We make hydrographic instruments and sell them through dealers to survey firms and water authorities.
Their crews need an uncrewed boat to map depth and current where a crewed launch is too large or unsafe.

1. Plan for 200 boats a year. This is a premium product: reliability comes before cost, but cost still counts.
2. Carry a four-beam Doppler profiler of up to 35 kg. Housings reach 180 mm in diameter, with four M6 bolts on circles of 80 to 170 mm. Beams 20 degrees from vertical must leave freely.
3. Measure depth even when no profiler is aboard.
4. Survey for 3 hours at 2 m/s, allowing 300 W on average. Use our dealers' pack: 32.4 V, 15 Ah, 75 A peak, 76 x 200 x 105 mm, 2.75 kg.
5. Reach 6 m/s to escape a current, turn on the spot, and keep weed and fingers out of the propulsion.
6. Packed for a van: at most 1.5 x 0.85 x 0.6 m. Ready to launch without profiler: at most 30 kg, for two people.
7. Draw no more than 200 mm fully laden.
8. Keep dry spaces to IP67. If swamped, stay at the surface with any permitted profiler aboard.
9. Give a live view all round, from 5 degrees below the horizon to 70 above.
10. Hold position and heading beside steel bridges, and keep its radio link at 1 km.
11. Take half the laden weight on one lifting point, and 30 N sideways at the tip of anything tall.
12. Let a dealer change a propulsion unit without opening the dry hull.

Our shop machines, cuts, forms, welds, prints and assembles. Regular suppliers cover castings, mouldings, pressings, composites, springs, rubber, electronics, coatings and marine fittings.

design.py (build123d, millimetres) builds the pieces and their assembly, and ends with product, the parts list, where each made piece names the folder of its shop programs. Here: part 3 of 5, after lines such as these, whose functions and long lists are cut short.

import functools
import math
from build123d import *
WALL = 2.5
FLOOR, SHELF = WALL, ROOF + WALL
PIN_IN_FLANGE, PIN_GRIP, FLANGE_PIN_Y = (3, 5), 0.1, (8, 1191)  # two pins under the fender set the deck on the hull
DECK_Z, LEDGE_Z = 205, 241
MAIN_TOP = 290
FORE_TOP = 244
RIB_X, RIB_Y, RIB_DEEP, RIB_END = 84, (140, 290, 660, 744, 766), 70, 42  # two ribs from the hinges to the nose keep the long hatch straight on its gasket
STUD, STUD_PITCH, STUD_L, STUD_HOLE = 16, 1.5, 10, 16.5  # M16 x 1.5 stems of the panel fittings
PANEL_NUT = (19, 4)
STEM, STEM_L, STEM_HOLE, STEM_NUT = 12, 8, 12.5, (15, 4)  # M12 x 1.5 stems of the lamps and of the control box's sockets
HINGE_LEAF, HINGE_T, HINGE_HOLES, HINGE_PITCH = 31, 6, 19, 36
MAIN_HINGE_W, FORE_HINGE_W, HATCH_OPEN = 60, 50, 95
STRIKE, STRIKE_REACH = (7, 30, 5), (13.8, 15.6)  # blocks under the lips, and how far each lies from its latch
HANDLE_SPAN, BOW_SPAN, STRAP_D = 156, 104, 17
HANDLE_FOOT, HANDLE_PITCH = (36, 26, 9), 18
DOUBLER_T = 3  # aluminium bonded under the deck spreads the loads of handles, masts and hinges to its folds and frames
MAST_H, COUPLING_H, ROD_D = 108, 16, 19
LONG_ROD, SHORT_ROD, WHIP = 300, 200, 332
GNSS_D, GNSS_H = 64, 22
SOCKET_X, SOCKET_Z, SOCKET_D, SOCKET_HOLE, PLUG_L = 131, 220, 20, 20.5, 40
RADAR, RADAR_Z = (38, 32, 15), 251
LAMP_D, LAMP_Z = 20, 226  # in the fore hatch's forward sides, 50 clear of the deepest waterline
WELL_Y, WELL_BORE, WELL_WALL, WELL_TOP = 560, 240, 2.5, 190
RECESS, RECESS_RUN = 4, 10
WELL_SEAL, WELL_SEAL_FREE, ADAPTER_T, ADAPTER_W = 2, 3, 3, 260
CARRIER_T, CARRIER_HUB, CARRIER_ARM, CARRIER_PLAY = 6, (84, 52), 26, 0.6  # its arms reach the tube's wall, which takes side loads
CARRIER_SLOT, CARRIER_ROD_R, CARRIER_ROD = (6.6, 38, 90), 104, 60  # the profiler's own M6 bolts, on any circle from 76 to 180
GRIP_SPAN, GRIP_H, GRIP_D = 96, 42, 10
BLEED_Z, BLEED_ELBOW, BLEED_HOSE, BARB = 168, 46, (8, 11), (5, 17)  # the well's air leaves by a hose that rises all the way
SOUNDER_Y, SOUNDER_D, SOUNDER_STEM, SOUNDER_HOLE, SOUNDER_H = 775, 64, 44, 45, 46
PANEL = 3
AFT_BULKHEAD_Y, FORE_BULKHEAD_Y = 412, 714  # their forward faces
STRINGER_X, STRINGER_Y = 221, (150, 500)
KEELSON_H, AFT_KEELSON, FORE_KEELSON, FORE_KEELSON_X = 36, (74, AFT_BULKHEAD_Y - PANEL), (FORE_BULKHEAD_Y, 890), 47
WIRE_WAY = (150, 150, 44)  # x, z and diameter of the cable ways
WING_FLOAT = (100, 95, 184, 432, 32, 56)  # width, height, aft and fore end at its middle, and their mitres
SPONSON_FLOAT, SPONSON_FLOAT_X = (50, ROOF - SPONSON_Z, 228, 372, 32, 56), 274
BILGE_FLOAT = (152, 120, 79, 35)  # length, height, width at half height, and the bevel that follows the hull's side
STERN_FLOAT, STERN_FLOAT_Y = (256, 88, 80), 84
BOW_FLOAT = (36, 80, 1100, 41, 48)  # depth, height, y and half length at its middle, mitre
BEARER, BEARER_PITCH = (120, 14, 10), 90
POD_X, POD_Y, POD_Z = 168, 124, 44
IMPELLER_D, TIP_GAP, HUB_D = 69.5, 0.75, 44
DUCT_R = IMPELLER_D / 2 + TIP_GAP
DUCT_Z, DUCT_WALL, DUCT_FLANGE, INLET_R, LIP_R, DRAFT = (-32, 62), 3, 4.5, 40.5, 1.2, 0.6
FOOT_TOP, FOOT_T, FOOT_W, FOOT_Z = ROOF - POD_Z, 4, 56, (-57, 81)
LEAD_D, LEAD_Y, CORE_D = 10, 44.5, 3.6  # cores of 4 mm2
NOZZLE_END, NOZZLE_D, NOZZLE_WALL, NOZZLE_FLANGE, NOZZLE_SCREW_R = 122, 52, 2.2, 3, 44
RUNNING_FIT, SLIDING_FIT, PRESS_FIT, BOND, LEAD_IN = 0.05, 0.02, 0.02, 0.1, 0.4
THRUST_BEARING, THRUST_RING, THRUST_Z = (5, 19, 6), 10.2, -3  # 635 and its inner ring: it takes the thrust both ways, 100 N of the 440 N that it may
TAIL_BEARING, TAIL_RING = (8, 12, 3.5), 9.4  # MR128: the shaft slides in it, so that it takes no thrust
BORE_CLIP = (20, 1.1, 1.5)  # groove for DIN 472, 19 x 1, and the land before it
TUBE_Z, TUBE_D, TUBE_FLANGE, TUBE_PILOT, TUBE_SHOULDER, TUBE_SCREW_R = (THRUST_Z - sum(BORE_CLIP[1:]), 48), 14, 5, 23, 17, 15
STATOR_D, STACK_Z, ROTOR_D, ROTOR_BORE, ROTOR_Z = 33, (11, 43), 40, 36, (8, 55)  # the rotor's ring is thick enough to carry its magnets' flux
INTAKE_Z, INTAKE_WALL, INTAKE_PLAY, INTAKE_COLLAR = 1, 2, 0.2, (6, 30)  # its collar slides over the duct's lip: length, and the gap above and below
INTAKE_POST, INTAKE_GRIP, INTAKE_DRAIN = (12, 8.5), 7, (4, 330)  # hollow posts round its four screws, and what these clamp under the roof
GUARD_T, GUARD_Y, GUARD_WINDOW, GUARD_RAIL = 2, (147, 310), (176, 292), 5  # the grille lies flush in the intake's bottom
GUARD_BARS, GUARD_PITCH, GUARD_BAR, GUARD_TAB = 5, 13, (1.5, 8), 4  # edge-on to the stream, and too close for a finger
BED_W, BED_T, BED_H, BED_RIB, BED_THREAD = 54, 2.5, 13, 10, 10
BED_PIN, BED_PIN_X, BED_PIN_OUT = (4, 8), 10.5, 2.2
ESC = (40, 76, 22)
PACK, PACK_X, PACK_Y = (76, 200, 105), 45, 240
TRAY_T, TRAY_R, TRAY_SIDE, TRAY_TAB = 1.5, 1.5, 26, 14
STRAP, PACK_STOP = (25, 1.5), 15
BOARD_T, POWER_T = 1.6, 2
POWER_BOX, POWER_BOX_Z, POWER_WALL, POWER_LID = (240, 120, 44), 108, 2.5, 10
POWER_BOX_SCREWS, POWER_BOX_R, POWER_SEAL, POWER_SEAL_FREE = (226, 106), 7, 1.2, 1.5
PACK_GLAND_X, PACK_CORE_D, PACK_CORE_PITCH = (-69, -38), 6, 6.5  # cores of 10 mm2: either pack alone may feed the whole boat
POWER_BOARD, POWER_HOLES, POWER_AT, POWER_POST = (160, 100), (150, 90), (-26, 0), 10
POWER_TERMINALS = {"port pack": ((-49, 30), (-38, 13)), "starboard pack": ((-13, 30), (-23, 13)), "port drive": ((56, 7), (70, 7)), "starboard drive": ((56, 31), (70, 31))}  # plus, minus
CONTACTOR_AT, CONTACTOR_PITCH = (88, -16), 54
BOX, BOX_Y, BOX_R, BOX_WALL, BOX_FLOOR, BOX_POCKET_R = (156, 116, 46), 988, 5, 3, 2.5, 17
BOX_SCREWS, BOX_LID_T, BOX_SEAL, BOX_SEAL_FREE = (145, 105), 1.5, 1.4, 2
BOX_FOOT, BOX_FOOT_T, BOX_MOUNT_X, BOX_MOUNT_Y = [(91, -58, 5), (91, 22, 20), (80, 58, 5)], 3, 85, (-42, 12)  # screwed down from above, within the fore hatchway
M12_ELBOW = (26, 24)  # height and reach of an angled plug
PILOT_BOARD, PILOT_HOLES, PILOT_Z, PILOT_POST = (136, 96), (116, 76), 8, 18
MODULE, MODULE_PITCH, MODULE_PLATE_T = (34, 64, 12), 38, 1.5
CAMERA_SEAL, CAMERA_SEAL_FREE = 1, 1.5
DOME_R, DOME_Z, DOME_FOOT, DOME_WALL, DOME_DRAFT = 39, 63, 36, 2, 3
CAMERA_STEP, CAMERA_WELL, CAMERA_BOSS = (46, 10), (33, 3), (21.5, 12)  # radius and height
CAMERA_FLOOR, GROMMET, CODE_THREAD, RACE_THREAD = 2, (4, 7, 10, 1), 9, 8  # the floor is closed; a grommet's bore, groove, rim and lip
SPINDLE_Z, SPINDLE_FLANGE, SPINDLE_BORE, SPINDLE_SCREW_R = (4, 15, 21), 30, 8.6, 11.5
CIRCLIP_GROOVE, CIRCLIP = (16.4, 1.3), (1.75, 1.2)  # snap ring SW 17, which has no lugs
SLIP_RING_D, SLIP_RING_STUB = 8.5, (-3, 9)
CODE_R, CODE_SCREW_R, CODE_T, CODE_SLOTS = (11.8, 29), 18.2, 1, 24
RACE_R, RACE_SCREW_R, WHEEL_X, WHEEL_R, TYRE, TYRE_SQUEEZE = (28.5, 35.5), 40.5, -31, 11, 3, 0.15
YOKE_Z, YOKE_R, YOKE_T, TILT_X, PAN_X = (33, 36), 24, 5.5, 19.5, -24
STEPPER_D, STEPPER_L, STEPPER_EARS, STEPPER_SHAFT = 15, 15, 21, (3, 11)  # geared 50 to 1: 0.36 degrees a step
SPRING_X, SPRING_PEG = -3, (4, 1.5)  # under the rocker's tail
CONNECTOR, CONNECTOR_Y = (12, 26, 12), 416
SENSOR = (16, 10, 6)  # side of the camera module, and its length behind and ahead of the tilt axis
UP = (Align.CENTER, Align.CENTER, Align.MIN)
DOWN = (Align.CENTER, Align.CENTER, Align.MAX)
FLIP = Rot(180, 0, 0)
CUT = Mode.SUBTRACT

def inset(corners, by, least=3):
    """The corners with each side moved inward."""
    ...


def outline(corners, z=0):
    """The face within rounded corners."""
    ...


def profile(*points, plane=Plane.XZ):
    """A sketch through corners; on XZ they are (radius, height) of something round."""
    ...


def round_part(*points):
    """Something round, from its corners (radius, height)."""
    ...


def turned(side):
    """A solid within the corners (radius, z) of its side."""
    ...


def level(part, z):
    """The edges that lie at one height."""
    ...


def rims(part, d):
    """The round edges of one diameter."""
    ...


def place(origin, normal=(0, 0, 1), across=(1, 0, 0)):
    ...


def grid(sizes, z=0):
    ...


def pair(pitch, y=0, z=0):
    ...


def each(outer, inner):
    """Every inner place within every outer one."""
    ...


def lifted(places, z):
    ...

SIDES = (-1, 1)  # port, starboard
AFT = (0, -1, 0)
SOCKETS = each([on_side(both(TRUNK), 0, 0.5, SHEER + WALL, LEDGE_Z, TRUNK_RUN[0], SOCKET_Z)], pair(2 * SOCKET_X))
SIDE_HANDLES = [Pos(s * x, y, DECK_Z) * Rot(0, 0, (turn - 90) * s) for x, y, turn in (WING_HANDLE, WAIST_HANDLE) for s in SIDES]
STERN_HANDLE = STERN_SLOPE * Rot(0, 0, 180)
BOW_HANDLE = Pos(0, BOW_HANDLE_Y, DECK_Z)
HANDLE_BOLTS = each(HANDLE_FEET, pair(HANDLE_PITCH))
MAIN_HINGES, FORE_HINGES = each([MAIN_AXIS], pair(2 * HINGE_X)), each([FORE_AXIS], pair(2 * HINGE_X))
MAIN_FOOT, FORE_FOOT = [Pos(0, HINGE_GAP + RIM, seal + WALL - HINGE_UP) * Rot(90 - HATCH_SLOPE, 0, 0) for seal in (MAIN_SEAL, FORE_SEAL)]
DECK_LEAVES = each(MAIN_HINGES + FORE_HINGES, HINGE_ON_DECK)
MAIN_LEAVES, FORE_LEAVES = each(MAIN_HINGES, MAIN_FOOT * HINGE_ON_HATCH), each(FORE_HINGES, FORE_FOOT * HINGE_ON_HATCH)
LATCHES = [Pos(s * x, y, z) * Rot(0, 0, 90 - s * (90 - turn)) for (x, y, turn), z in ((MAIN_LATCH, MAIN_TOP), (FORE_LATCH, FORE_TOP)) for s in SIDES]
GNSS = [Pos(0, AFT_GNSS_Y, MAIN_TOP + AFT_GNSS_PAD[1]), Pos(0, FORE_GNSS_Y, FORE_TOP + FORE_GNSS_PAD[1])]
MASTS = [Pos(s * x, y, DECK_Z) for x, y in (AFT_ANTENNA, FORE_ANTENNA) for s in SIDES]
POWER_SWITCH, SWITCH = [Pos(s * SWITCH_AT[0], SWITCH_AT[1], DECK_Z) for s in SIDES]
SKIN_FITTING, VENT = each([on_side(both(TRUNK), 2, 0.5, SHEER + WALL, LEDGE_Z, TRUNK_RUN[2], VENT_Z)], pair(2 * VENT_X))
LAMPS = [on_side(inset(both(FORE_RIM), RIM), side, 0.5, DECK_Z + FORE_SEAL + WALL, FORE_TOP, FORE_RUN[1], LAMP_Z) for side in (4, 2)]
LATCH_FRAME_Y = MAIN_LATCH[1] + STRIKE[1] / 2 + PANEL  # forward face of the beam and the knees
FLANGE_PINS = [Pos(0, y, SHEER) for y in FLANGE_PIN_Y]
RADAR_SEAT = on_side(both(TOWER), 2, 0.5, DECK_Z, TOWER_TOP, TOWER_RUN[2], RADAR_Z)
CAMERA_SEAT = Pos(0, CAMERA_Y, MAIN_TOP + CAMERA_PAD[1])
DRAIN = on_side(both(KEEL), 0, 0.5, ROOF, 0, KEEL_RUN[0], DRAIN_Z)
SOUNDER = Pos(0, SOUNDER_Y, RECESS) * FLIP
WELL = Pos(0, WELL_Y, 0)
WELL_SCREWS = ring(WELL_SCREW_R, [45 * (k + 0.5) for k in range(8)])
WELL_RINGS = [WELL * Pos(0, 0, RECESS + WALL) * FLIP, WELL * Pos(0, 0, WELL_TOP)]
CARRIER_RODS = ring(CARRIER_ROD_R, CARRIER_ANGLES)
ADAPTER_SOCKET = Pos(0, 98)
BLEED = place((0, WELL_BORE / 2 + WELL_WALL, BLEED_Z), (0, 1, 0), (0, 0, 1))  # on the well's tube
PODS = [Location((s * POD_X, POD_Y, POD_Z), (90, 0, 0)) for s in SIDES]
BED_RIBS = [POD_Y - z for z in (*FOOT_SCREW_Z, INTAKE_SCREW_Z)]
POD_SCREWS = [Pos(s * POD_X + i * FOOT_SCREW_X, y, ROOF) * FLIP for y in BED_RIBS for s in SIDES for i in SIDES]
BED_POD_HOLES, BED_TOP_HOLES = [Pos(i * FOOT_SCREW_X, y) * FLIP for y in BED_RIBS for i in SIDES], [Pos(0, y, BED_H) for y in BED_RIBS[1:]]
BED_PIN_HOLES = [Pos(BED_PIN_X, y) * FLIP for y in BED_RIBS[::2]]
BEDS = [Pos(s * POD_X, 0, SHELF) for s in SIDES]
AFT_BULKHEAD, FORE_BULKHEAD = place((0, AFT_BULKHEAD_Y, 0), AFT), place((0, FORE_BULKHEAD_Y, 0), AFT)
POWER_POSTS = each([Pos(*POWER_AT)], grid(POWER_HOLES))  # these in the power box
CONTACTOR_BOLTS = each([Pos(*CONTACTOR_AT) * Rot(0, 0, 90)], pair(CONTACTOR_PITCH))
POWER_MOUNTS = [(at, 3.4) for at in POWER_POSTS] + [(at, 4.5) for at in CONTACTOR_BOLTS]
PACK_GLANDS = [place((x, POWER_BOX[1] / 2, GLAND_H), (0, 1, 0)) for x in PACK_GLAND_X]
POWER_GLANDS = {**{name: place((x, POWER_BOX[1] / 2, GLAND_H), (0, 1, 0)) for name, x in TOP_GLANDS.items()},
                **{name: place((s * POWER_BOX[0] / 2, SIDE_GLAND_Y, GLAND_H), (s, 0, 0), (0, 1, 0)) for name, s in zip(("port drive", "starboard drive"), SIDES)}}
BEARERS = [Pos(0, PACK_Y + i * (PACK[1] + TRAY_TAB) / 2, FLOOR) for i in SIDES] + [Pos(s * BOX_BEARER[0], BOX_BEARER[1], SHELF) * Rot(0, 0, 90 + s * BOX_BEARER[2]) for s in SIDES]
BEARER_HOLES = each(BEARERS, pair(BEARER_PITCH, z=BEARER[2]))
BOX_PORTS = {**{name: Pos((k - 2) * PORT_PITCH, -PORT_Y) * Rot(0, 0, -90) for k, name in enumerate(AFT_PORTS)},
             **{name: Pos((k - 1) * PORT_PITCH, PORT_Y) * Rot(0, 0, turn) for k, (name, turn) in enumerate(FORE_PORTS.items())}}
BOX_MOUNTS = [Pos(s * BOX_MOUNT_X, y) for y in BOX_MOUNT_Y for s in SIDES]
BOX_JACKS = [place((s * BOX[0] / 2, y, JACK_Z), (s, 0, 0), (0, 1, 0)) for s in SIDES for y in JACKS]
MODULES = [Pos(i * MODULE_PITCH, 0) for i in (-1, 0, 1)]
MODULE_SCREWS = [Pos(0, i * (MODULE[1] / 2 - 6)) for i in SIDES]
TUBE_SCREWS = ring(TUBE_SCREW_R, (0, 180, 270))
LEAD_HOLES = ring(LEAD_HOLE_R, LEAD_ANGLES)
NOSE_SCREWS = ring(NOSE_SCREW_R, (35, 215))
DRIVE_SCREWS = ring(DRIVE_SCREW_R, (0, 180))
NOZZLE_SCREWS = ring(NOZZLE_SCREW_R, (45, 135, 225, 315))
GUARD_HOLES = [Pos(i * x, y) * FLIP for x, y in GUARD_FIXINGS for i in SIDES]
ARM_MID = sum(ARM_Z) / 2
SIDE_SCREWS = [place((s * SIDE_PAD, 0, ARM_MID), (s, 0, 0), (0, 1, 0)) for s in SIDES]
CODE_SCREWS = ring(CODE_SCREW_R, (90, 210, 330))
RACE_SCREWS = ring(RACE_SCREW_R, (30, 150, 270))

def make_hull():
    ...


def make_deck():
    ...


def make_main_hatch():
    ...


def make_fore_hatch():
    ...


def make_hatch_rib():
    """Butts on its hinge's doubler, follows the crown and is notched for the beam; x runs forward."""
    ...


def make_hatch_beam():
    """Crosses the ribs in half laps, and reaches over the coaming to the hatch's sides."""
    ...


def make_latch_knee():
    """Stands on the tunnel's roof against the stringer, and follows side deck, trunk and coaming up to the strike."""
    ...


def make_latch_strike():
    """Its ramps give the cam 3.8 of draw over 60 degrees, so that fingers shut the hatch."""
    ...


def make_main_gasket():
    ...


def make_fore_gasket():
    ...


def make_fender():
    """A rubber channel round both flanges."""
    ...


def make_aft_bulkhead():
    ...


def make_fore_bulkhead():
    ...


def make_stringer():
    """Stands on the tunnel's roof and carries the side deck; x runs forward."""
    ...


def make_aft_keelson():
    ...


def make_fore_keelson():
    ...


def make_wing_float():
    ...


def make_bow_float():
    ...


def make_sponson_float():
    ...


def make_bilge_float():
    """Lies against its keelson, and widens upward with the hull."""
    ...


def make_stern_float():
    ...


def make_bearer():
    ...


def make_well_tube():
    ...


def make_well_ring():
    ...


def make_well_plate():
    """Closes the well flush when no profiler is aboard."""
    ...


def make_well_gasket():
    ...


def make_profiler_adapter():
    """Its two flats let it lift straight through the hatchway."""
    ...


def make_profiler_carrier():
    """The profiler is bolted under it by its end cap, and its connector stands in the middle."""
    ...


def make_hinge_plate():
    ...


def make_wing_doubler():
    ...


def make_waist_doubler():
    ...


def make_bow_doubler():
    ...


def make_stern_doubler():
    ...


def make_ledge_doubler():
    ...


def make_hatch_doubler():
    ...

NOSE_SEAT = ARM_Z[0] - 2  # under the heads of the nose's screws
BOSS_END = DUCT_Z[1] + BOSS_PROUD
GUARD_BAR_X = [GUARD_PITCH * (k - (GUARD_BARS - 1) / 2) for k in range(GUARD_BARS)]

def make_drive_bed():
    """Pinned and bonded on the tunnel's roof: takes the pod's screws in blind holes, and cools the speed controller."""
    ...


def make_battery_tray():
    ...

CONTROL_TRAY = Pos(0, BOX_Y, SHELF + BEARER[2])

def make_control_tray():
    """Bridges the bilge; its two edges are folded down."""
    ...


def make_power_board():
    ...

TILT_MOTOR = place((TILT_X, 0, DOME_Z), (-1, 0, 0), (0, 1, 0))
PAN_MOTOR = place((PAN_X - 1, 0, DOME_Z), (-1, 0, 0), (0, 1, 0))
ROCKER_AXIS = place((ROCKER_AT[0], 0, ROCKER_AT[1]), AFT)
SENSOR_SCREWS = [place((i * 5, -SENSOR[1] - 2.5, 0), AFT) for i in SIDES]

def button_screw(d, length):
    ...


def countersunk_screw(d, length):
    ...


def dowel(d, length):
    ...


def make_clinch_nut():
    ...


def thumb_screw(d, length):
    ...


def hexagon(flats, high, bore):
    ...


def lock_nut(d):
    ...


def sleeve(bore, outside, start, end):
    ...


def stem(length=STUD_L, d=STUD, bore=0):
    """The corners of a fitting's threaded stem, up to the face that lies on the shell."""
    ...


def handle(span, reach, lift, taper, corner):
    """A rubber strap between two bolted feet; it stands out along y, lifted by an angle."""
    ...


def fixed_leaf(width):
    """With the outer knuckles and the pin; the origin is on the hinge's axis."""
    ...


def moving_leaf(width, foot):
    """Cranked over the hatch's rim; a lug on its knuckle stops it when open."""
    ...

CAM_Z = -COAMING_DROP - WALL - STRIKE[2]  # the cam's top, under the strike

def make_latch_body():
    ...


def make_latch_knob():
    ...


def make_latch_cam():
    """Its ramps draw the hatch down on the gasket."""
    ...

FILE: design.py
def make_antenna_foot():
    """A sealed base with a knuckle, locked upright."""
    with BuildPart() as p:
        revolve(profile(*stem(), (12, 0), (12, 4), (10, 6), (10, 44), (11, 46), (11, 72), (10, 74), (10, MAST_H), (0, MAST_H)))
        with Locations((0, 0, 59)):
            Cylinder(7, 25, rotation=(0, 90, 0))
    return p.part


def make_antenna_coupling():
    return round_part((0, 0), (9, 0), (9, COUPLING_H - 1), (8, COUPLING_H), (6, COUPLING_H), (6, 4), (0, 4))


def rod_antenna(length):
    r = ROD_D / 2
    return round_part(*stem(10, 12), (r, 0), (r, length - 18), (r + 1, length - 18), (r + 1, length - 2), (r - 1, length), (0, length))


def make_whip_antenna():
    return round_part(*stem(), (11, 0), (11, 5), (8.5, 8), (8, 60), (6, 120), (4.5, WHIP - 16), (6, WHIP - 14), (6, WHIP - 2), (4, WHIP), (0, WHIP))


def make_gnss_antenna():
    with BuildPart() as p:
        revolve(profile(*stem(), (GNSS_D / 2, 0), (GNSS_D / 2 - 2, GNSS_H), (0, GNSS_H)))
        fillet(level(p, GNSS_H), 12)
    return p.part


def make_radar():
    with BuildPart() as p:
        with BuildSketch():
            RectangleRounded(RADAR[0], RADAR[1], 7)
        extrude(amount=RADAR[2])
        fillet(level(p, RADAR[2]), 4)
        revolve(profile(*stem(8), (0, 0)))
    return p.part


def make_lamp():
    with BuildPart() as p:
        revolve(profile(*stem(STEM_L, STEM), (LAMP_D / 2, 0), (LAMP_D / 2, 2), (LAMP_D / 2 - 2, 2), (LAMP_D / 2 - 2, 8), (0, 8)))
        fillet(level(p, 8), 5)
    return p.part


def make_deck_switch():
    return round_part((0, -26), (6.5, -26), (6.5, -STUD_L), *stem()[1:], (9.5, 0), (9.5, 2), (7, 3), (6, 7), (0, 7.5))


def make_vent():
    return round_part(*stem(), (9.5, 0), (9.5, 6), (8, 7.5), (0, 7.5))


def make_drain_plug():
    with BuildPart() as p:
        revolve(profile(*stem(), (13, 0), (13, 2.5), (9, 2.5), (9, 5), (0, 5)))
        Box(16, 4, 12, align=UP)
    return p.part


def m12_face(base):
    """The corners of an M12 x 1 connector that stands on a collar."""
    return [(6, base), (6, base + 7.5), (5.5, base + 8), (0, base + 8)]


def make_profiler_socket():
    """Passes eight poles through the well's lid: the profiler's own plug goes on below, the boat's above."""
    return round_part((0, -20), (6, -20), (6, -12), *stem(12)[1:], (10, 0), (10, 4), *m12_face(4))


def make_box_socket():
    with BuildPart() as p:
        add(hexagon(15, 4, 6))
        revolve(profile(*stem(STEM_L, STEM), *m12_face(4)))
    return p.part


def make_angled_plug():
    """Stands on its socket's seat."""
    high, reach = M12_ELBOW
    with BuildPart() as p:
        revolve(profile((6, 5), (7.5, 5), (7.5, high + 5), (5.5, high + 7), (0, high + 7), (0, 12), (6, 12)))
        with Locations(place((0, 0, high), (1, 0, 0), (0, 1, 0))):
            Cone(6, 4.5, reach, align=UP)
    return p.part


def make_adapter_grip():
    with BuildPart() as p:
        with BuildLine(Plane.XZ):
            FilletPolyline((-GRIP_SPAN / 2, 0), (-GRIP_SPAN / 2, GRIP_H), (GRIP_SPAN / 2, GRIP_H), (GRIP_SPAN / 2, 0), radius=14)
        with BuildSketch(), Locations((-GRIP_SPAN / 2, 0)):
            Circle(GRIP_D / 2)
        sweep()
        with Locations(*pair(GRIP_SPAN)):
            Hole(2, 10)  # M4
    return p.part


def barb(foot, way=1):
    """The corners of a hose tail, from its foot to its bore."""
    r, (bore, length) = BLEED_HOSE[0] / 2, BARB
    return [(r, foot), (r, foot + way * (length - 2)), (r - 0.7, foot + way * length), (bore / 2, foot + way * length)]


def make_bleed_spigot():
    r = (BLEED_HOSE[0] - BOND) / 2
    return round_part((BARB[0] / 2, -WELL_WALL), (r, -WELL_WALL), (r, 0), (7, 0), (7, 3), *barb(3))


def make_skin_fitting():
    return round_part(*barb(-STUD_L, -1), (BARB[0] / 2, 2.5), (9, 2.5), (11, 1), (11, 0), *stem()[:0:-1])


HOSE_ENDS = [WELL * BLEED * Pos(0, 0, 3), SKIN_FITTING * Pos(0, 0, -STUD_L) * FLIP]


def make_bleed_hose():
    with BuildPart() as p:
        with BuildLine():
            FilletPolyline(HOSE_ENDS[0].position, *[at.position for at in lifted([WELL * BLEED, SKIN_FITTING * FLIP], BLEED_ELBOW)], HOSE_ENDS[1].position, radius=36)
        with BuildSketch(Plane(HOSE_ENDS[0])):
            Circle(BLEED_HOSE[1] / 2)
            Circle(BLEED_HOSE[0] / 2, mode=CUT)
        sweep()
    return p.part


def make_hose_clip():
    r = BLEED_HOSE[1] / 2
    with BuildPart() as p:
        with BuildSketch(Plane.XY.offset(4)):
            Circle(r + 0.6)
            with Locations((0, r)):  # ear
                Rectangle(5, 5)
            Circle(r, mode=CUT)
        extrude(amount=7)
    return p.part


def gland(d, flats, high, cable, thread):
    with BuildPart() as p:
        add(hexagon(flats, 4, cable))
        revolve(profile(*stem(thread, d, cable), (d / 2, 5), (flats / 2, 5), (flats / 2, high - 4), (cable / 2 + 1.5, high), (cable / 2, high)))
    return p.part


def make_pack_gland():
    """Its seal has a hole for each core."""
    with BuildPart() as p:
        add(gland(SOCKET_D, 24, 22, 2 * PACK_CORE_PITCH, STUD_L))
        with BuildSketch(Plane.XY.offset(10)):
            Circle(PACK_CORE_PITCH + 1)
            with Locations(*pair(PACK_CORE_PITCH)):
                Circle(PACK_CORE_D / 2, mode=CUT)
        extrude(amount=10)
    return p.part


def make_antenna_jack():
    with BuildPart() as p:
        add(hexagon(8, 2, 1))
        revolve(profile(*stem(5, 6.35), (3.175, 10), (0, 10)))
    return p.part


def make_motor_socket():
    return round_part(*stem(14, SOCKET_D), (14, 0), (14, 3), (9, 3), (9, 12), (0, 12))


def make_motor_plug_ring():
    with BuildPart() as p:
        revolve(profile((9, 3), (12, 3), (12, 16), (11, 17), (0, 17), (0, 12), (9, 12)))
        with PolarLocations(12.3, 12):
            Cylinder(0.9, 40, mode=CUT)
    return p.part


def make_motor_plug():
    return round_part((0, 17), (9, 17), (8.5, 26), (6, PLUG_L), (0, PLUG_L))


def make_sounder():
    return round_part((0, -SOUNDER_H), (12, -SOUNDER_H), (SOUNDER_STEM / 2 - 2, -SOUNDER_H + 10), *stem(24, SOUNDER_STEM)[1:], (SOUNDER_D / 2, 0), (SOUNDER_D / 2 + 2, RECESS), (0, RECESS))


def make_connector():
    with BuildPart() as p:
        Box(*CONNECTOR, align=UP)
        chamfer(level(p, CONNECTOR[2]), 1)
    return p.part


def make_cable_clip():
    with BuildPart() as p:
        Box(20, 20, 1.5, align=UP)
        with BuildSketch(Plane.XZ):
            with Locations((0, 8)):
                RectangleRounded(17, 15, 3)
                RectangleRounded(14, 12, 2, mode=CUT)
        extrude(amount=3, both=True)
    return p.part


# ---------------------------------------------------------------- bought: motors, supply and sensors


def bearing_ring(bore, outside, width, seat):
    """One ring of a ball bearing; its edges on the seat are rounded."""
    with BuildPart() as p:
        add(sleeve(bore, outside, 0, width))
        fillet(rims(p, seat), min(0.3, width / 20))
    return p.part


def inner_ring(bearing, outside):
    return bearing_ring(bearing[0], outside, bearing[2], bearing[0])

def outer_ring(bearing, inner):
    """With the balls and seals that lie round the inner ring."""
    with BuildPart() as p:
        add(bearing_ring(inner + 0.5, bearing[1], bearing[2], bearing[1]))
        with Locations((0, 0, 0), (0, 0, bearing[2])):
            Cylinder((inner + 2 * bearing[1]) / 6, 0.4, mode=CUT)
    return p.part


def make_bore_clip():
    """DIN 472, with its two lugs."""
    r = BORE_CLIP[0] / 2
    with BuildPart() as p:
        with BuildSketch():
            Circle(r)
            with Locations((0.4, 0)):
                Circle(r - 1.8, mode=CUT)
            with PolarLocations(r - 2.1, 2, -25, 100):
                Circle(2)
                Circle(1, mode=CUT)
            Rectangle(2 * r, 3.6, align=(Align.MIN, Align.CENTER), mode=CUT)
        extrude(amount=-1)
    return p.part


def make_motor_stator():
    """Nine teeth, each with its coil, potted."""
    start, end = STACK_Z
    with BuildPart() as p:
        with BuildSketch(Plane.XY.offset(start)):
            Circle(STATOR_D / 2)
            with PolarLocations(STATOR_D / 2, 9, 20):
                Rectangle(4, 1.6, mode=CUT)
            Circle(TUBE_D / 2, mode=CUT)
        extrude(amount=end - start)
        chamfer(rims(p, TUBE_D), LEAD_IN)
        with BuildSketch(Plane.XY.offset(start - 3)), PolarLocations(12.2, 9):
            RectangleRounded(5, 6.2, 1.5)
        extrude(amount=end - start + 6)
    return p.part


def make_motor_rotor():
    """Twelve magnets in a steel ring."""
    with BuildPart() as p:
        add(sleeve(ROTOR_BORE, ROTOR_D, *ROTOR_Z))
        with BuildSketch(Plane.XY.offset(STACK_Z[0])):
            Circle(ROTOR_BORE / 2 + 0.5)
            Circle(STATOR_D / 2 + 0.5, mode=CUT)
            with PolarLocations(ROTOR_BORE / 2, 12):
                Rectangle(6, 1.6, mode=CUT)
        extrude(amount=STACK_Z[1] - STACK_Z[0])
    return p.part


def make_speed_controller():
    wide, long, high = ESC
    with BuildPart() as p:
        with BuildSketch():
            RectangleRounded(wide, long, 4)
        extrude(amount=high)
        with Locations((0, 0, high)), GridLocations(6, 0, 6, 1):  # fins
            Box(3, long, 4, align=DOWN, mode=CUT)
        with BuildSketch(Plane.XY.offset(BED_H - BED_T)):  # lugs
            SlotCenterToCenter(BED_RIBS[2] - BED_RIBS[1], 10, rotation=90)
            with GridLocations(0, BED_RIBS[2] - BED_RIBS[1], 1, 2):
                Circle(2.25, mode=CUT)
        extrude(amount=2)
    return p.part


PACK_SOCKET = (0, PACK[1] / 2 - 22, PACK[2] + 16)


def make_battery():
    with BuildPart() as p:
        Box(*PACK, align=UP)
        fillet(p.edges(), 4)
        with Locations(PACK_SOCKET):  # keyed plug in its socket
            Box(22, 12, 17, align=DOWN)
        with BuildSketch(Plane.YZ):  # grip
            with Locations((-52, PACK[2])):
                RectangleRounded(70, 40, 8)
                RectangleRounded(58, 30, 4, mode=CUT)
        extrude(amount=8, both=True)
    return p.part


def make_battery_strap():
    """Round pack and tray, with its buckle on top."""
    (wide, t), half, high = STRAP, PACK[0] / 2 + 0.5 + TRAY_R + TRAY_T, PACK[2] + TRAY_T
    inside = [(half, 0, 3), (half, TRAY_SIDE + 4, 20), (PACK[0] / 2, high, 4), (-PACK[0] / 2, high, 4), (-half, TRAY_SIDE + 4, 20), (-half, 0, 3)]
    with BuildPart() as p:
        extrude(Plane.XZ * outline(inset(inside, -t)), wide / 2, both=True)
        with Locations((0, 0, high)):
            Box(34, wide + 6, 8, align=UP)
        extrude(Plane.XZ * outline(inside), wide, both=True, mode=CUT)
    return p.part


def power_case(high, floor):
    """A shell with a column in each corner; without a floor, its seal."""
    long, wide, _ = POWER_BOX
    with BuildPart() as p:
        with BuildSketch():
            RectangleRounded(long, wide, POWER_BOX_R)
        extrude(amount=high)
        with BuildSketch(Plane.XY.offset(floor)):
            RectangleRounded(long - 2 * POWER_WALL, wide - 2 * POWER_WALL, POWER_BOX_R - POWER_WALL)
            with Locations(*grid(POWER_BOX_SCREWS)):
                Circle(POWER_BOX_R - 1, mode=CUT)
        extrude(amount=high, mode=CUT)
    return p.part


def make_power_box():
    with BuildPart() as p:
        add(power_case(POWER_BOX[2], POWER_WALL))
        with Locations(*grid(POWER_BOX_SCREWS, POWER_BOX[2])):
            Hole(2, 12)  # M4
        for at, d in POWER_MOUNTS + [(at, STUD_HOLE) for at in POWER_GLANDS.values()] + [(at, SOCKET_HOLE) for at in PACK_GLANDS]:
            with Locations(at):
                Hole(d / 2, POWER_WALL)
    return p.part


def power_cover(high, floor):
    with BuildPart() as p:
        add(power_case(high, floor))
        with Locations(*grid(POWER_BOX_SCREWS)):
            Hole(2.25)
    return p.part


CONTACTOR_STUDS = pair(18, z=46)


def make_contactor():
    with BuildPart() as p:
        with BuildSketch():
            SlotCenterToCenter(CONTACTOR_PITCH, 14, rotation=90)
            with GridLocations(0, CONTACTOR_PITCH, 1, 2):
                Circle(2.25, mode=CUT)
        extrude(amount=3)
        Cylinder(19, 38, align=UP)
        with Locations(*CONTACTOR_STUDS):
            Cylinder(3, 9, align=DOWN)
    return p.part


def make_module():
    with BuildPart() as p:
        Box(*MODULE, align=UP)
        chamfer(level(p, MODULE[2]), 1)
        with Locations(*each(MODULE_SCREWS, FLIP)):
            Hole(1.5, 6)
    return p.part


def make_stepper():
    with BuildPart() as p:
        with BuildSketch():
            SlotCenterToCenter(STEPPER_EARS, 6)
            with Locations(*pair(STEPPER_EARS)):
                Circle(1.2, mode=CUT)
        extrude(amount=-1)
        Cylinder(STEPPER_D / 2, STEPPER_L, align=DOWN)
        Hole(STEPPER_SHAFT[0] / 2 + 0.03, STEPPER_L - 1)
    return p.part


def stepper_shaft(flat):
    d, length = STEPPER_SHAFT
    with BuildPart() as p:
        with Locations((0, 0, length)):
            Cylinder(d / 2, length + STEPPER_L - 1, align=DOWN)
        if flat:
            with Locations((0, -1, length)):
                Box(d, 1, 6, align=(Align.CENTER, Align.MAX, Align.MAX), mode=CUT)
    return p.part


def make_camera_module():
    side, back, front = SENSOR
    with BuildPart() as p:
        with Locations((0, (front - back) / 2, 0)):
            Box(side, front + back, side)
        with Locations(place((0, front, 0), (0, 1, 0))):  # lens
            Cylinder(6, 8, align=UP)
            with Locations((0, 0, 8)):
                Cone(7, 6.5, 4, align=UP)
        with Locations(*lifted(SENSOR_SCREWS, -2.5)):
            Hole(1, 5)
    return p.part


def make_circlip():
    deep, t = CIRCLIP
    with BuildPart() as p:
        add(sleeve(CIRCLIP_GROOVE[0], CIRCLIP_GROOVE[0] + 2 * deep, -t, 0))
        Box(30, 2, 4, align=(Align.MIN, Align.CENTER, Align.CENTER), mode=CUT)
    return p.part


def make_slip_ring_case():
    with BuildPart() as p:
        add(turned([(SLIP_RING_D / 2, z) for z in SPINDLE_Z[::2]]))
        Cylinder(GROMMET[0] / 2 + 0.03, SLIP_RING_STUB[1], align=UP, mode=CUT)
    return p.part


def make_grommet():
    bore, groove, rim, lip = GROMMET
    return round_part((bore / 2, -lip), (rim / 2, -lip), (rim / 2, 0), (groove / 2, 0), (groove / 2, CAMERA_FLOOR), (rim / 2, CAMERA_FLOOR), (rim / 2, CAMERA_FLOOR + lip), (bore / 2, CAMERA_FLOOR + lip))


def make_desiccant():
    with BuildPart() as p:
        Box(24, 7, 5, align=UP)
        chamfer(level(p, 5), 1)
    return p.part


# ---------------------------------------------------------------- where the copies stand


def behind(places, depth):
    """Places on the far face of a wall, pointing away from it."""
    return each(places, Pos(0, 0, -depth) * FLIP)


def copies(part, places):
    return [at * part for at in places]


ADAPTER = WELL * Pos(0, 0, WELL_TOP + WELL_SEAL)
PROFILER_SOCKET = ADAPTER * ADAPTER_SOCKET * Pos(0, 0, ADAPTER_T) * Rot(0, 0, 90)
POWER_CASE = AFT_BULKHEAD * Pos(0, POWER_BOX_Z, PANEL)
GLANDS = each([POWER_CASE], list(POWER_GLANDS.values()))
TWIN_GLANDS = each([POWER_CASE], PACK_GLANDS)
DECK_NUTS = behind(MASTS, WALL + DOUBLER_T) + behind([VENT, SKIN_FITTING, POWER_SWITCH, SWITCH, RADAR_SEAT], WALL)
HATCH_NUTS = behind([*LATCHES[:2], GNSS[0], *LATCHES[2:], GNSS[1]], WALL)
PANEL_NUTS = DECK_NUTS + behind([DRAIN], WALL) + HATCH_NUTS + behind([PROFILER_SOCKET], ADAPTER_T) + behind(GLANDS, POWER_WALL)
SOCKET_NUTS = behind(SOCKETS, WALL) + behind(TWIN_GLANDS, POWER_WALL)
HANDLE_HEADS, HANDLE_NUTS = lifted(HANDLE_BOLTS, HANDLE_FOOT[2]), behind(HANDLE_BOLTS, WALL + DOUBLER_T)
UNDER_DECK = [Pos(0, 0, DECK_Z - WALL) * Rot(0, 180, 0), Pos(0, 0, DECK_Z - WALL - DOUBLER_T)]  # the port doublers are the starboard ones, turned over
LEDGE_DOUBLERS, HATCH_DOUBLERS = behind(DECK_LEAVES[:2], WALL), behind(MAIN_LEAVES, WALL)
HINGE_PLATES, HINGE_SCREWS = behind(DECK_LEAVES[2:] + FORE_LEAVES, WALL), each(DECK_LEAVES + MAIN_LEAVES + FORE_LEAVES, pair(HINGE_PITCH, z=HINGE_T))
STRIKES = [at * Pos(STRIKE_REACH[k // 2], 0, CAM_Z) for k, at in enumerate(LATCHES)]
RIBS = [place((s * RIB_X - PANEL / 2, 0, 0), (1, 0, 0), (0, 1, 0)) for s in SIDES]
LATCH_FRAME = place((0, LATCH_FRAME_Y, 0), AFT)
KNEES = [LATCH_FRAME * Pos(0, 0, PANEL) * Rot(0, 180, 0), LATCH_FRAME]
COUPLINGS = lifted(MASTS[:3], MAST_H)
RODS = lifted(COUPLINGS, COUPLING_H)
CLIP_X, CLIP_DROP = 30, WALL + 8
MAIN_CLIP_AT, FORE_CLIP_Y, LEDGE_CLIP_AT, DECK_CLIP_AT = (110, 190), 950, (92, 100), (84, 880)  # the hinges' loops hang between these clips
SIDE_CLIP_X, SIDE_CLIP_Y = 160, (290, 190)  # under the starboard ledge, clear of the packs' way out
CLIPS = (behind([Pos(x, y, MAIN_TOP) for x, y in ((CLIP_X, 390), (CLIP_X, 290), MAIN_CLIP_AT)] + [Pos(2 * CLIP_X, FORE_CLIP_Y, FORE_TOP)], WALL)
         + behind(each([Pos(*LEDGE_CLIP_AT, LEDGE_Z - DOUBLER_T), Pos(*DECK_CLIP_AT, DECK_Z)], Rot(0, 0, 90)) + [Pos(SIDE_CLIP_X, y, LEDGE_Z) for y in SIDE_CLIP_Y], WALL))
LAMP_CONNECTOR = Pos(54, 1000, FORE_TOP - WALL) * FLIP

INSERTS = each(WELL_RINGS, WELL_SCREWS)
WELL_PLATE = WELL * Pos(0, 0, RECESS) * FLIP
WELL_PLATE_SCREWS = each([WELL_PLATE], lifted(WELL_SCREWS, RECESS))
THUMB_SCREWS = each([ADAPTER], lifted(WELL_SCREWS, ADAPTER_T))
CARRIER = ADAPTER * Pos(0, 0, -CARRIER_ROD - CARRIER_T)
GRIP_SCREWS = each([ADAPTER], behind(pair(GRIP_SPAN), 0))
KEELSONS = [place((x - PANEL / 2, 0, FLOOR), (1, 0, 0), (0, 1, 0)) for x in (0, -FORE_KEELSON_X, FORE_KEELSON_X)]
BILGE_FLOATS = [Pos(s * (FORE_KEELSON_X + PANEL / 2), FORE_BULKHEAD_Y + BILGE_FLOAT[0] / 2, FLOOR) * Rot(0, 0, 90 - 90 * s) for s in SIDES]
SPONSON_FLOATS = [Pos(s * SPONSON_FLOAT_X, 0, SHELF - SPONSON_FLOAT[1] / 2) * Rot(0, 90 - 90 * s, 0) for s in SIDES]
BED_PINS = each(BEDS, lifted(BED_PIN_HOLES, BED_PIN_OUT - BED_PIN[1]))
STRINGERS = [place((s * (STRINGER_X + PANEL / 2) - PANEL / 2, 0, SHELF), (1, 0, 0), (0, 1, 0)) for s in SIDES]
WING_FLOATS = [Pos(s * (STRINGER_X + PANEL + WING_FLOAT[0] / 2), 0, SHELF + WING_FLOAT[1] / 2) * Rot(0, 90 - 90 * s, 0) for s in SIDES]
TRAYS = pair(2 * PACK_X, PACK_Y, FLOOR + BEARER[2])
PACK_STOPS, TRAY_SCREWS = lifted(BEARER_HOLES[:4], TRAY_T), lifted(BEARER_HOLES[4:], TRAY_T)
CONTROLLERS = each(BEDS, Pos(0, (BED_RIBS[1] + BED_RIBS[2]) / 2, BED_T))
CONTROLLER_SCREWS = each(BEDS, lifted(BED_TOP_HOLES, 2))
POWER = POWER_CASE * Pos(*POWER_AT, POWER_WALL + POWER_POST)
POSTS = each([POWER_CASE], lifted(POWER_POSTS, POWER_WALL))
POST_SCREWS = behind(POSTS, POWER_WALL + PANEL)
CONTACTOR = POWER_CASE * Pos(*CONTACTOR_AT, POWER_WALL)
CONTACTOR_HEADS = each([POWER_CASE], lifted(CONTACTOR_BOLTS, POWER_WALL + 3))
POWER_LID_AT = POWER_CASE * Pos(0, 0, POWER_BOX[2] + POWER_SEAL + POWER_LID)
BOX_AT = CONTROL_TRAY * Pos(0, 0, TRAY_T)
BOX_CORNERS = each([BOX_AT], grid(BOX_SCREWS))
PILOT_STUDS = each([BOX_AT], grid(PILOT_HOLES))
MODULE_PLATE = BOX_AT * Pos(0, 0, PILOT_Z + BOARD_T + PILOT_POST)
MODULE_SEATS = each([MODULE_PLATE], lifted(MODULES, MODULE_PLATE_T))
BOX_LID = BOX_AT * Pos(0, 0, BOX[2] + BOX_SEAL)
PORTS, JACK_SEATS = {name: BOX_LID * at * Pos(0, 0, BOX_LID_T) for name, at in BOX_PORTS.items()}, each([BOX_AT], BOX_JACKS)
STEM_NUTS = behind(list(PORTS.values()), BOX_LID_T) + behind(LAMPS, WALL)
FOOT_BOLTS = each([BOX_AT], lifted(BOX_MOUNTS, BOX_FOOT_T))
CLINCH_NUTS = each(LEDGE_DOUBLERS + HATCH_DOUBLERS, pair(HINGE_PITCH, z=DOUBLER_T)) + each([CONTROL_TRAY], behind(BOX_MOUNTS, 0))
BOARD_SCREWS = lifted(POSTS, POWER_POST + POWER_T) + each([MODULE_PLATE], grid(PILOT_HOLES, MODULE_PLATE_T)) + behind(each(MODULE_SEATS, MODULE_SCREWS), MODULE_PLATE_T)
LID_SCREWS = lifted(BOX_CORNERS, BOX[2] + BOX_SEAL + BOX_LID_T)

THRUST_BEARINGS, TAIL_BEARINGS = lifted(PODS, THRUST_Z), lifted(PODS, TUBE_Z[1] - TAIL_BEARING[2])
SHAFT_WASHERS, BEARING_WASHERS = lifted(PODS, BOSS_END), behind(THRUST_BEARINGS, 0)
INTAKES = pair(2 * POD_X)
GUARDS = lifted(INTAKES, INTAKE_Z)
BARS = each(GUARDS, [place((x - GUARD_BAR[0] / 2, 0, 0), (1, 0, 0), (0, 1, 0)) for x in GUARD_BAR_X])
GUARD_SCREWS = each(GUARDS, GUARD_HOLES)
GUARD_INSERTS = lifted(GUARD_SCREWS, -GUARD_T)
LEAD_BUSHES = each(PODS, LEAD_HOLES)
STATOR_SCREWS = each(PODS, behind(TUBE_SCREWS, 5))
POD_TAPPERS = each(PODS, behind(NOSE_SCREWS, -NOSE_SEAT) + SIDE_SCREWS)
IMPELLER_SCREWS = each(PODS, lifted(DRIVE_SCREWS, DUCT_Z[1]))
DUCT_INSERTS = each(PODS, lifted(NOZZLE_SCREWS, DUCT_Z[1]))
FOOT_SCREWS, INTAKE_SCREWS = lifted(POD_SCREWS[:4], FOOT_T), lifted(POD_SCREWS[4:], INTAKE_GRIP)

CAMERA = CAMERA_SEAT * Pos(0, 0, CAMERA_SEAL)
EYE = CAMERA * Pos(0, 0, DOME_Z)
MOTORS = each([CAMERA], [TILT_MOTOR, PAN_MOTOR])
MOTOR_SCREWS = behind(each(MOTORS[:1], pair(STEPPER_EARS)), 1) + each(MOTORS[1:], pair(STEPPER_EARS))
ROCKER, SPRING_SEAT = CAMERA * ROCKER_AXIS, CAMERA * Pos(SPRING_X, 0, YOKE_Z[1])
WHEEL = CAMERA * place((WHEEL_X, 0, DOME_Z), (-1, 0, 0), (0, 1, 0))
CAMERA_INNER_SCREWS = each([CAMERA], lifted(CODE_SCREWS, CAMERA_BOSS[1] + CODE_T) + lifted(RACE_SCREWS, CAMERA_STEP[1] + 2.5))


# ---------------------------------------------------------------- helpers of the product's description


def xyz(at, *local):
    return [round(v, 2) for v in (at * Pos(*local) if local else at).position]


def way(at):
    return [round(v, 4) for v in at.z_axis.direction]


def names(piece, numbers):
    return [f"{piece}-{n}" for n in numbers]


def put(copy, direction=(0, 0, 1), travel=60):
    return {"put": copy if isinstance(copy, list) else [copy], "from": list(direction), "travel": travel}


def fit(piece, places, numbers=None, travel=25):
    """Steps that bring copies in along their own axes, those of one direction together."""
    steps = {}
    for n in numbers or range(1, len(places) + 1):
        steps.setdefault(tuple(v + 0.0 for v in way(places[n - 1])), []).append(f"{piece}-{n}")
    return [put(some, direction, travel) for direction, some in steps.items()]


def cable(d, start, *points, end, finish="black rubber"):
    """A lead through points, which are on the hull unless a body is named; start and end are its directions there."""
    points = [p if isinstance(p[0], str) else ("hull", p) for p in points]
    spots = [Vector(*p) for _, p in points]
    ways = [Vector(*start), *((b - a) / (b - a).length ** 2 + (c - b) / (c - b).length ** 2 for a, b, c in zip(spots, spots[1:], spots[2:])), Vector(*end)]
    return {"d": d, "finish": finish, "through": [[body, [round(v, 1) for v in p], [round(v, 3) for v in w.normalized()]] for (body, _), p, w in zip(points, spots, ways)]}


def made(folder, material, finish, **more):
    return {"folder": folder, "material": material, "finish": finish, **more}


def bought(name, material, finish, grams, *threads, **more):
    return {"bought": name, "material": material, "finish": finish, "grams": grams, **({"threads": list(threads)} if threads else {}), **more}


def stainless(name):
    return {"bought": name, "material": "stainless steel 316", "finish": "stainless steel"}


def thread(male, d, pitch, start, end, at=Pos()):
    return {"male": male, "d": d, "pitch": pitch, "from": xyz(at, 0, 0, start), "to": xyz(at, 0, 0, end)}


def stud(length=STUD_L):
    return thread(True, STUD, STUD_PITCH, 0, -length)


def on_board(x, y, high=10):
    return xyz(POWER, x, y, POWER_T + high)


def gland_ends(name):
    """From the sheath's end in the power box out through a gland."""
    return [xyz(POWER_CASE * POWER_GLANDS[name], 0, 0, along) for along in (-STUD_L - 2, 18, 23)]


def cores(name, plus, minus, end):
    """The two cores of a lead, from its sheath over points (x, y, height) on the power board to their terminals."""
    gland = POWER_CASE * POWER_GLANDS[name]
    return [cable(CORE_D, way(gland * FLIP), xyz(gland, across, 0, -STUD_L - 2), *[on_board(*p) for p in route], on_board(*terminal, 8), end=end, finish=f"{colour} rubber")
            for (across, *route), terminal, colour in zip((plus, minus), POWER_TERMINALS[name], ("red", "black"))]


def from_box(name):
    """Out of a plug on the control box."""
    return xyz(PORTS[name], M12_ELBOW[1], 0, M12_ELBOW[0])


def abreast(path, by, lid, carried):
    """The way of one of two leads that share their clips: so far to the right of the path, whose last points a lid carries."""
    spots = [Vector(*p) for p in path]
    ways = [b - a for a, b in zip(spots[:1] + spots, spots[1:] + spots[-1:])]
    beside = [tuple(p + Vector(w.Y, -w.X).normalized() * by) for p, w in zip(spots, ways)]
    return beside[:-carried] + [(lid, p) for p in beside[-carried:]]


def pack_cores(k):
    """From a pack's plug in an arch to its gland, and on to their terminals; plus is the port one at the pack."""
    gland, terminals = TWIN_GLANDS[k], POWER_TERMINALS[("port pack", "starboard pack")[k]]
    routes = [[], [(-38.5, 31, 15)]], [[], [(-20, 31, 15)]]
    leads = []
    for i, terminal, route, colour in zip(SIDES, terminals, routes[k], ("red", "black")):
        pack = xyz(TRAYS[k] * Pos(4 * i, 0, TRAY_T), *PACK_SOCKET)
        inlet = [xyz(gland, -SIDES[k] * i * PACK_CORE_PITCH / 2, 0, along) for along in (23, 18, -STUD_L)]
        head = Vector(*inlet[0])
        foot = Vector(pack[0], pack[1], head.Z)
        arch = [tuple((foot + head + (foot - head) * math.cos(a) + Vector(0, 0, (foot - head).length * math.sin(a))) / 2) for a in (n * math.pi / 4 for n in range(4))]
        leads.append(cable(PACK_CORE_D, (0, 0, 1), pack, *arch, *inlet, *[on_board(*p) for p in route], on_board(*terminal, 11), end=(-0.3 * (not route), 0.4, -1), finish=f"{colour} rubber"))
    return leads


def past_well(s, dx, dz):
    """Aft through the cable ways of both bulkheads."""
    return [(s * (WIRE_WAY[0] + dx), y, WIRE_WAY[1] + dz) for y in (FORE_BULKHEAD_Y + 15, FORE_BULKHEAD_Y - 20, AFT_BULKHEAD_Y + 20, AFT_BULKHEAD_Y - 15)]


def drive_cables(s):
    """Power box to speed controller, on to the stern socket, and from its plug down the transom to the pod's three phases."""
    side, k = ("port", 0) if s < 0 else ("starboard", 1)
    socket, pod, on_esc = SOCKETS[k], PODS[k], lambda across, end: xyz(CONTROLLERS[k], s * across, end * ESC[1] / 2, ESC[2] - 5)
    return [
        cable(LEAD_D, (s, 0, 0), *gland_ends(f"{side} drive"), (s * (POD_X + 13), 336, 120), on_esc(14, 1), end=AFT, finish="red rubber"),
        cable(LEAD_D, AFT, on_esc(-14, -1), (s * 153, 150, 122), (s * 140, 92, 172), xyz(socket, 0, 0, -14), end=way(socket)),
        cable(LEAD_D, way(socket), xyz(socket, 0, 0, PLUG_L), (s * 136, -42, 232), (s * 148, -62, 185), (s * 162, -50, 125), xyz(pod, 0, LEAD_Y + 2, NOZZLE_END + 2), xyz(pod, 0, LEAD_Y, FOOT_Z[1] + 14),
              xyz(pod, 0, LEAD_Y, FOOT_Z[1]), xyz(pod, 0, LEAD_Y, 2), end=(0, 1, 0)),
        *[cable(CORE_D, (0, 1, 0), xyz(pod, across, LEAD_Y + up, 2), xyz(pod, across / 3, LEAD_Y + up - 2.5, z + 2.5), *[xyz(pod, 0, y, z) for y in (DUCT_R, DUCT_R - 5, HUB_D / 2 + 1)],
                xyz(pod, hole.position.X / 4, HUB_D / 2 - 4.5, z + 2), *[xyz(pod * hole, 0, 0, along) for along in (-5, 0, STACK_Z[0] - 3)], end=AFT)
          for (across, up), z, hole in zip(((0, 2.2), (1.9, -0.6), (-1.9, -1)), (ARM_MID - 4, ARM_MID - 0.3, ARM_MID + 3.4), LEAD_HOLES[::2] + LEAD_HOLES[1:2])],
        cable(4, AFT, from_box(f"{side} drive"), (s * 66, 812, 134), *past_well(s, 0, -10), (s * (POD_X - 14), 330, 134), on_esc(-13, 1), end=AFT),
    ]


def pod_steps(n):
    """Builds a pod on the bench."""
    one = lambda piece: f"{piece}-{n}"
    some = lambda count: range(count * (n - 1) + 1, count * n + 1)
    rings = lambda bearing: [one(f"{bearing} bearing {ring} ring") for ring in ("outer", "inner")]
    hand, fore = ("Port impeller-1", "Starboard impeller-1")[n - 1], (0, 1, 0)
    rotor = [put(one("Rotor base")), put(one("Motor rotor"), fore), put(one("Shaft"), fore, 90), put(hand, AFT), *fit("Impeller screw", IMPELLER_SCREWS, some(2)),
             put(one("Shaft washer"), AFT), put(one("Shaft nut"), AFT)]
    motor = [put(one("Stator tube")), put(rings("Thrust"), fore), put(one("Bore clip"), fore), put(rings("Tail"), AFT), put(names("Lead bush", some(3)), fore), put(one("Motor stator"), AFT),
             {"group": f"rotor {n}", "steps": rotor}, put(f"@rotor {n}", AFT, 90), put(one("Bearing washer"), fore), put(one("Bearing nut"), fore),
             put(one("Stator base"), fore), *fit("Stator screw", STATOR_SCREWS, some(3)), put(one("Nose cone"), fore), *fit("Pod tapping screw", POD_TAPPERS, some(4)[:2])]
    return [{"group": f"pod {n}", "steps": [put(one("Duct")), *fit("Duct insert", DUCT_INSERTS, some(4)), {"group": f"motor {n}", "steps": motor}, put(f"@motor {n}", fore, 130),
                                            *fit("Pod tapping screw", POD_TAPPERS, some(4)[2:]),
                                            {"group": f"intake {n}", "steps": [put(one("Intake")), *fit("Guard insert", GUARD_INSERTS, some(4))]}, put(f"@intake {n}", fore, 40)]},
            put(f"@pod {n}", (0, 0, -1), 100)]


def bars(n):
    return names("Guard bar", range(GUARD_BARS * (n - 1) + 1, GUARD_BARS * n + 1))


def guard_steps(n):
    """Welds a grille on the bench; it goes on after its pod and intake."""
    return [{"group": f"guard {n}", "steps": [put(f"Weed guard-{n}"), put(bars(n))]}, put(f"@guard {n}", (0, 0, -1))]


def clinched(piece, places, before):
    """Two doublers go in, each with its two clinch nuts."""
    return [step for n, at in enumerate(places, 1) for step in (
        {"group": f"{piece} {n}", "steps": [put(f"{piece}-{n}"), put(names("Clinch nut", (before + 2 * n - 1, before + 2 * n)), way(at))]}, put(f"@{piece} {n}", way(at), 25))]


def turning(n):
    pieces = "Motor rotor", "Rotor base", "Shaft", "Thrust bearing inner ring", "Tail bearing inner ring", "Shaft washer", "Shaft nut", "Bearing washer", "Bearing nut"
    return [f"{piece}-{n}" for piece in pieces] + names("Impeller screw", (2 * n - 1, 2 * n))


if __name__ == "__main__":
    assembly = Compound(children=[
        make_hull(),  # Hull-1
        make_deck(),  # Deck-1
        make_fender(),  # Fender-1
        *copies(dowel(*PIN_IN_FLANGE), lifted(FLANGE_PINS, -WALL)),  # Flange pin
        make_main_hatch(),  # Main hatch-1
        make_fore_hatch(),  # Fore hatch-1
        Pos(0, 0, LEDGE_Z) * make_main_gasket(),  # Main gasket-1
        Pos(0, 0, DECK_Z) * make_fore_gasket(),  # Fore gasket-1
        *copies(fixed_leaf(MAIN_HINGE_W), MAIN_HINGES),  # Main hinge base
        *copies(moving_leaf(MAIN_HINGE_W, MAIN_FOOT), MAIN_HINGES),  # Main hinge leaf
        *copies(fixed_leaf(FORE_HINGE_W), FORE_HINGES),  # Fore hinge base
        *copies(moving_leaf(FORE_HINGE_W, FORE_FOOT), FORE_HINGES),  # Fore hinge leaf
        *copies(make_hinge_plate(), HINGE_PLATES),  # Hinge plate
        *copies(make_ledge_doubler(), LEDGE_DOUBLERS),  # Ledge doubler
        *copies(make_hatch_doubler(), HATCH_DOUBLERS),  # Hatch doubler
        *copies(make_clinch_nut(), CLINCH_NUTS),  # Clinch nut
        *copies(countersunk_screw(4, 14), HINGE_SCREWS),  # Hinge screw
        *copies(make_latch_body(), LATCHES),  # Latch body
        *copies(make_latch_knob(), LATCHES),  # Latch knob
        *copies(make_latch_cam(), LATCHES),  # Latch cam
        *copies(make_latch_strike(), STRIKES),  # Latch strike

        *copies(make_hatch_rib(), RIBS),  # Hatch rib
        LATCH_FRAME * make_hatch_beam(),  # Hatch beam-1
        *copies(make_latch_knee(), KNEES),  # Latch knee
        *copies(handle(HANDLE_SPAN, 44, 10, 20, 40), SIDE_HANDLES),  # Side handle
        STERN_HANDLE * handle(HANDLE_SPAN, 42, 48, 28, 50),  # Stern handle-1
        BOW_HANDLE * handle(BOW_SPAN, 72, 5, 2, 34),  # Bow handle-1
        *copies(make_wing_doubler(), UNDER_DECK),  # Wing doubler
        *copies(make_waist_doubler(), UNDER_DECK),  # Waist doubler
        UNDER_DECK[1] * make_bow_doubler(),  # Bow doubler-1
        *copies(make_stern_doubler(), behind([STERN_HANDLE], WALL)),  # Stern doubler
        *copies(button_screw(5, 25), HANDLE_HEADS),  # Handle bolt
        *copies(lock_nut(5), HANDLE_NUTS),  # Handle nut
        *copies(make_antenna_foot(), MASTS[:3]),  # Antenna foot
        *copies(make_antenna_coupling(), COUPLINGS),  # Antenna coupling
        RODS[0] * rod_antenna(SHORT_ROD),  # Short antenna-1
        *copies(rod_antenna(LONG_ROD), RODS[1:]),  # Long antenna
        MASTS[3] * make_whip_antenna(),  # Whip antenna-1
        *copies(make_gnss_antenna(), GNSS),  # Satellite antenna
        RADAR_SEAT * Pos(0, 0, BOND) * make_radar(),  # Radar-1
        SWITCH * make_deck_switch(),  # Motor switch-1
        POWER_SWITCH * make_deck_switch(),  # Power switch-1
        VENT * make_vent(),  # Vent-1
        LAMPS[0] * make_lamp(),  # Port lamp-1
        LAMPS[1] * make_lamp(),  # Starboard lamp-1
        DRAIN * make_drain_plug(),  # Drain plug-1
        *copies(hexagon(*PANEL_NUT, STUD), PANEL_NUTS),  # Panel nut
        *copies(make_motor_socket(), SOCKETS),  # Motor socket
        *copies(hexagon(24, 4, SOCKET_D), SOCKET_NUTS),  # Socket nut
        *copies(hexagon(*STEM_NUT, STEM), STEM_NUTS),  # Stem nut
        *copies(make_motor_plug_ring(), SOCKETS),  # Motor plug ring
        *copies(make_motor_plug(), SOCKETS),  # Motor plug
        *copies(make_cable_clip(), CLIPS),  # Cable clip
        Pos(CLIP_X, CONNECTOR_Y, MAIN_TOP - WALL) * FLIP * make_connector(),  # Camera connector-1
        LAMP_CONNECTOR * make_connector(),  # Branch connector-1
        AFT_BULKHEAD * make_aft_bulkhead(),  # Aft bulkhead-1
        FORE_BULKHEAD * make_fore_bulkhead(),  # Fore bulkhead-1
        *copies(make_stringer(), STRINGERS),  # Stringer
        *copies(make_wing_float(), WING_FLOATS),  # Wing float
        Pos(0, BOW_FLOAT[2], SHELF + BOW_FLOAT[1] / 2) * Rot(0, 0, 90) * make_bow_float(),  # Bow float-1
        *copies(make_bilge_float(), BILGE_FLOATS),  # Bilge float
        *copies(make_sponson_float(), SPONSON_FLOATS),  # Sponson float
        Pos(0, STERN_FLOAT_Y, SHELF) * make_stern_float(),  # Stern float-1
        KEELSONS[0] * make_aft_keelson(),  # Aft keelson-1
        *copies(make_fore_keelson(), KEELSONS[1:]),  # Fore keelson
        *copies(make_bearer(), BEARERS),  # Bearer
        *copies(sleeve(4, 5, -6, 0), INSERTS),  # Insert
        WELL * make_well_tube(),  # Well tube-1
        *copies(make_well_ring(), WELL_RINGS),  # Well ring
        WELL * BLEED * make_bleed_spigot(),  # Bleed spigot-1
        SKIN_FITTING * make_skin_fitting(),  # Skin fitting-1
        make_bleed_hose(),  # Bleed hose-1
        *copies(make_hose_clip(), HOSE_ENDS),  # Hose clip
        WELL_PLATE * make_well_plate(),  # Well plate-1
        *copies(countersunk_screw(4, 12), WELL_PLATE_SCREWS),  # Well plate screw
        WELL * Pos(0, 0, WELL_TOP) * make_well_gasket(),  # Well gasket-1
        ADAPTER * make_profiler_adapter(),  # Profiler adapter-1
        *copies(thumb_screw(4, 10), THUMB_SCREWS + CONTROLLER_SCREWS),  # Thumb screw
        ADAPTER * Pos(0, 0, ADAPTER_T) * make_adapter_grip(),  # Adapter grip-1
        *copies(hexagon(7, CARRIER_ROD, 4), each([CARRIER], lifted(CARRIER_RODS, CARRIER_T))),  # Carrier rod
        CARRIER * make_profiler_carrier(),  # Profiler carrier-1
        *copies(button_screw(4, 10), each([ADAPTER], lifted(CARRIER_RODS, ADAPTER_T)) + GRIP_SCREWS),  # Adapter screw
        *copies(button_screw(4, 16), each([CARRIER], behind(CARRIER_RODS, 0))),  # Carrier screw
        PROFILER_SOCKET * make_profiler_socket(),  # Profiler socket-1
        SOUNDER * make_sounder(),  # Sounder-1
        *copies(hexagon(55, 8, SOUNDER_STEM), behind([SOUNDER], WALL)),  # Sounder nut
        *copies(make_drive_bed(), BEDS),  # Drive bed
        *copies(dowel(*BED_PIN), BED_PINS),  # Bed pin
        *copies(make_speed_controller(), CONTROLLERS),  # Speed controller
        *copies(make_battery_tray(), TRAYS),  # Battery tray
        *copies(button_screw(4, 8), TRAY_SCREWS + FOOT_BOLTS),  # Tray screw
        *copies(sleeve(4.3, 8, 0, PACK_STOP), PACK_STOPS),  # Pack stop
        *copies(button_screw(4, 25), lifted(PACK_STOPS, PACK_STOP)),  # Pack stop screw
        *copies(make_battery(), lifted(TRAYS, TRAY_T)),  # Battery
        *copies(make_battery_strap(), TRAYS),  # Battery strap
        POWER_CASE * make_power_box(),  # Power box-1
        POWER_CASE * Pos(0, 0, POWER_BOX[2]) * power_cover(POWER_SEAL_FREE, 0),  # Power box seal-1
        POWER_LID_AT * FLIP * power_cover(POWER_LID, POWER_WALL),  # Power box lid-1
        *copies(button_screw(4, 20), each([POWER_LID_AT], grid(POWER_BOX_SCREWS))),  # Power lid screw
        *copies(gland(STUD, 19, 22, LEAD_D, STUD_L), GLANDS),  # Power gland
        *copies(make_pack_gland(), TWIN_GLANDS),  # Pack gland
        POWER * make_power_board(),  # Power board-1
        *copies(button_screw(3, 10), POST_SCREWS),  # Post screw
        *copies(hexagon(5.5, POWER_POST, 3), POSTS),  # Board post
        CONTACTOR * make_contactor(),  # Contactor-1
        *copies(button_screw(4, 16), CONTACTOR_HEADS),  # Contactor bolt
        *copies(lock_nut(4), behind(CONTACTOR_HEADS, PANEL + POWER_WALL + 3)),  # Contactor nut
        CONTROL_TRAY * make_control_tray(),  # Control tray-1
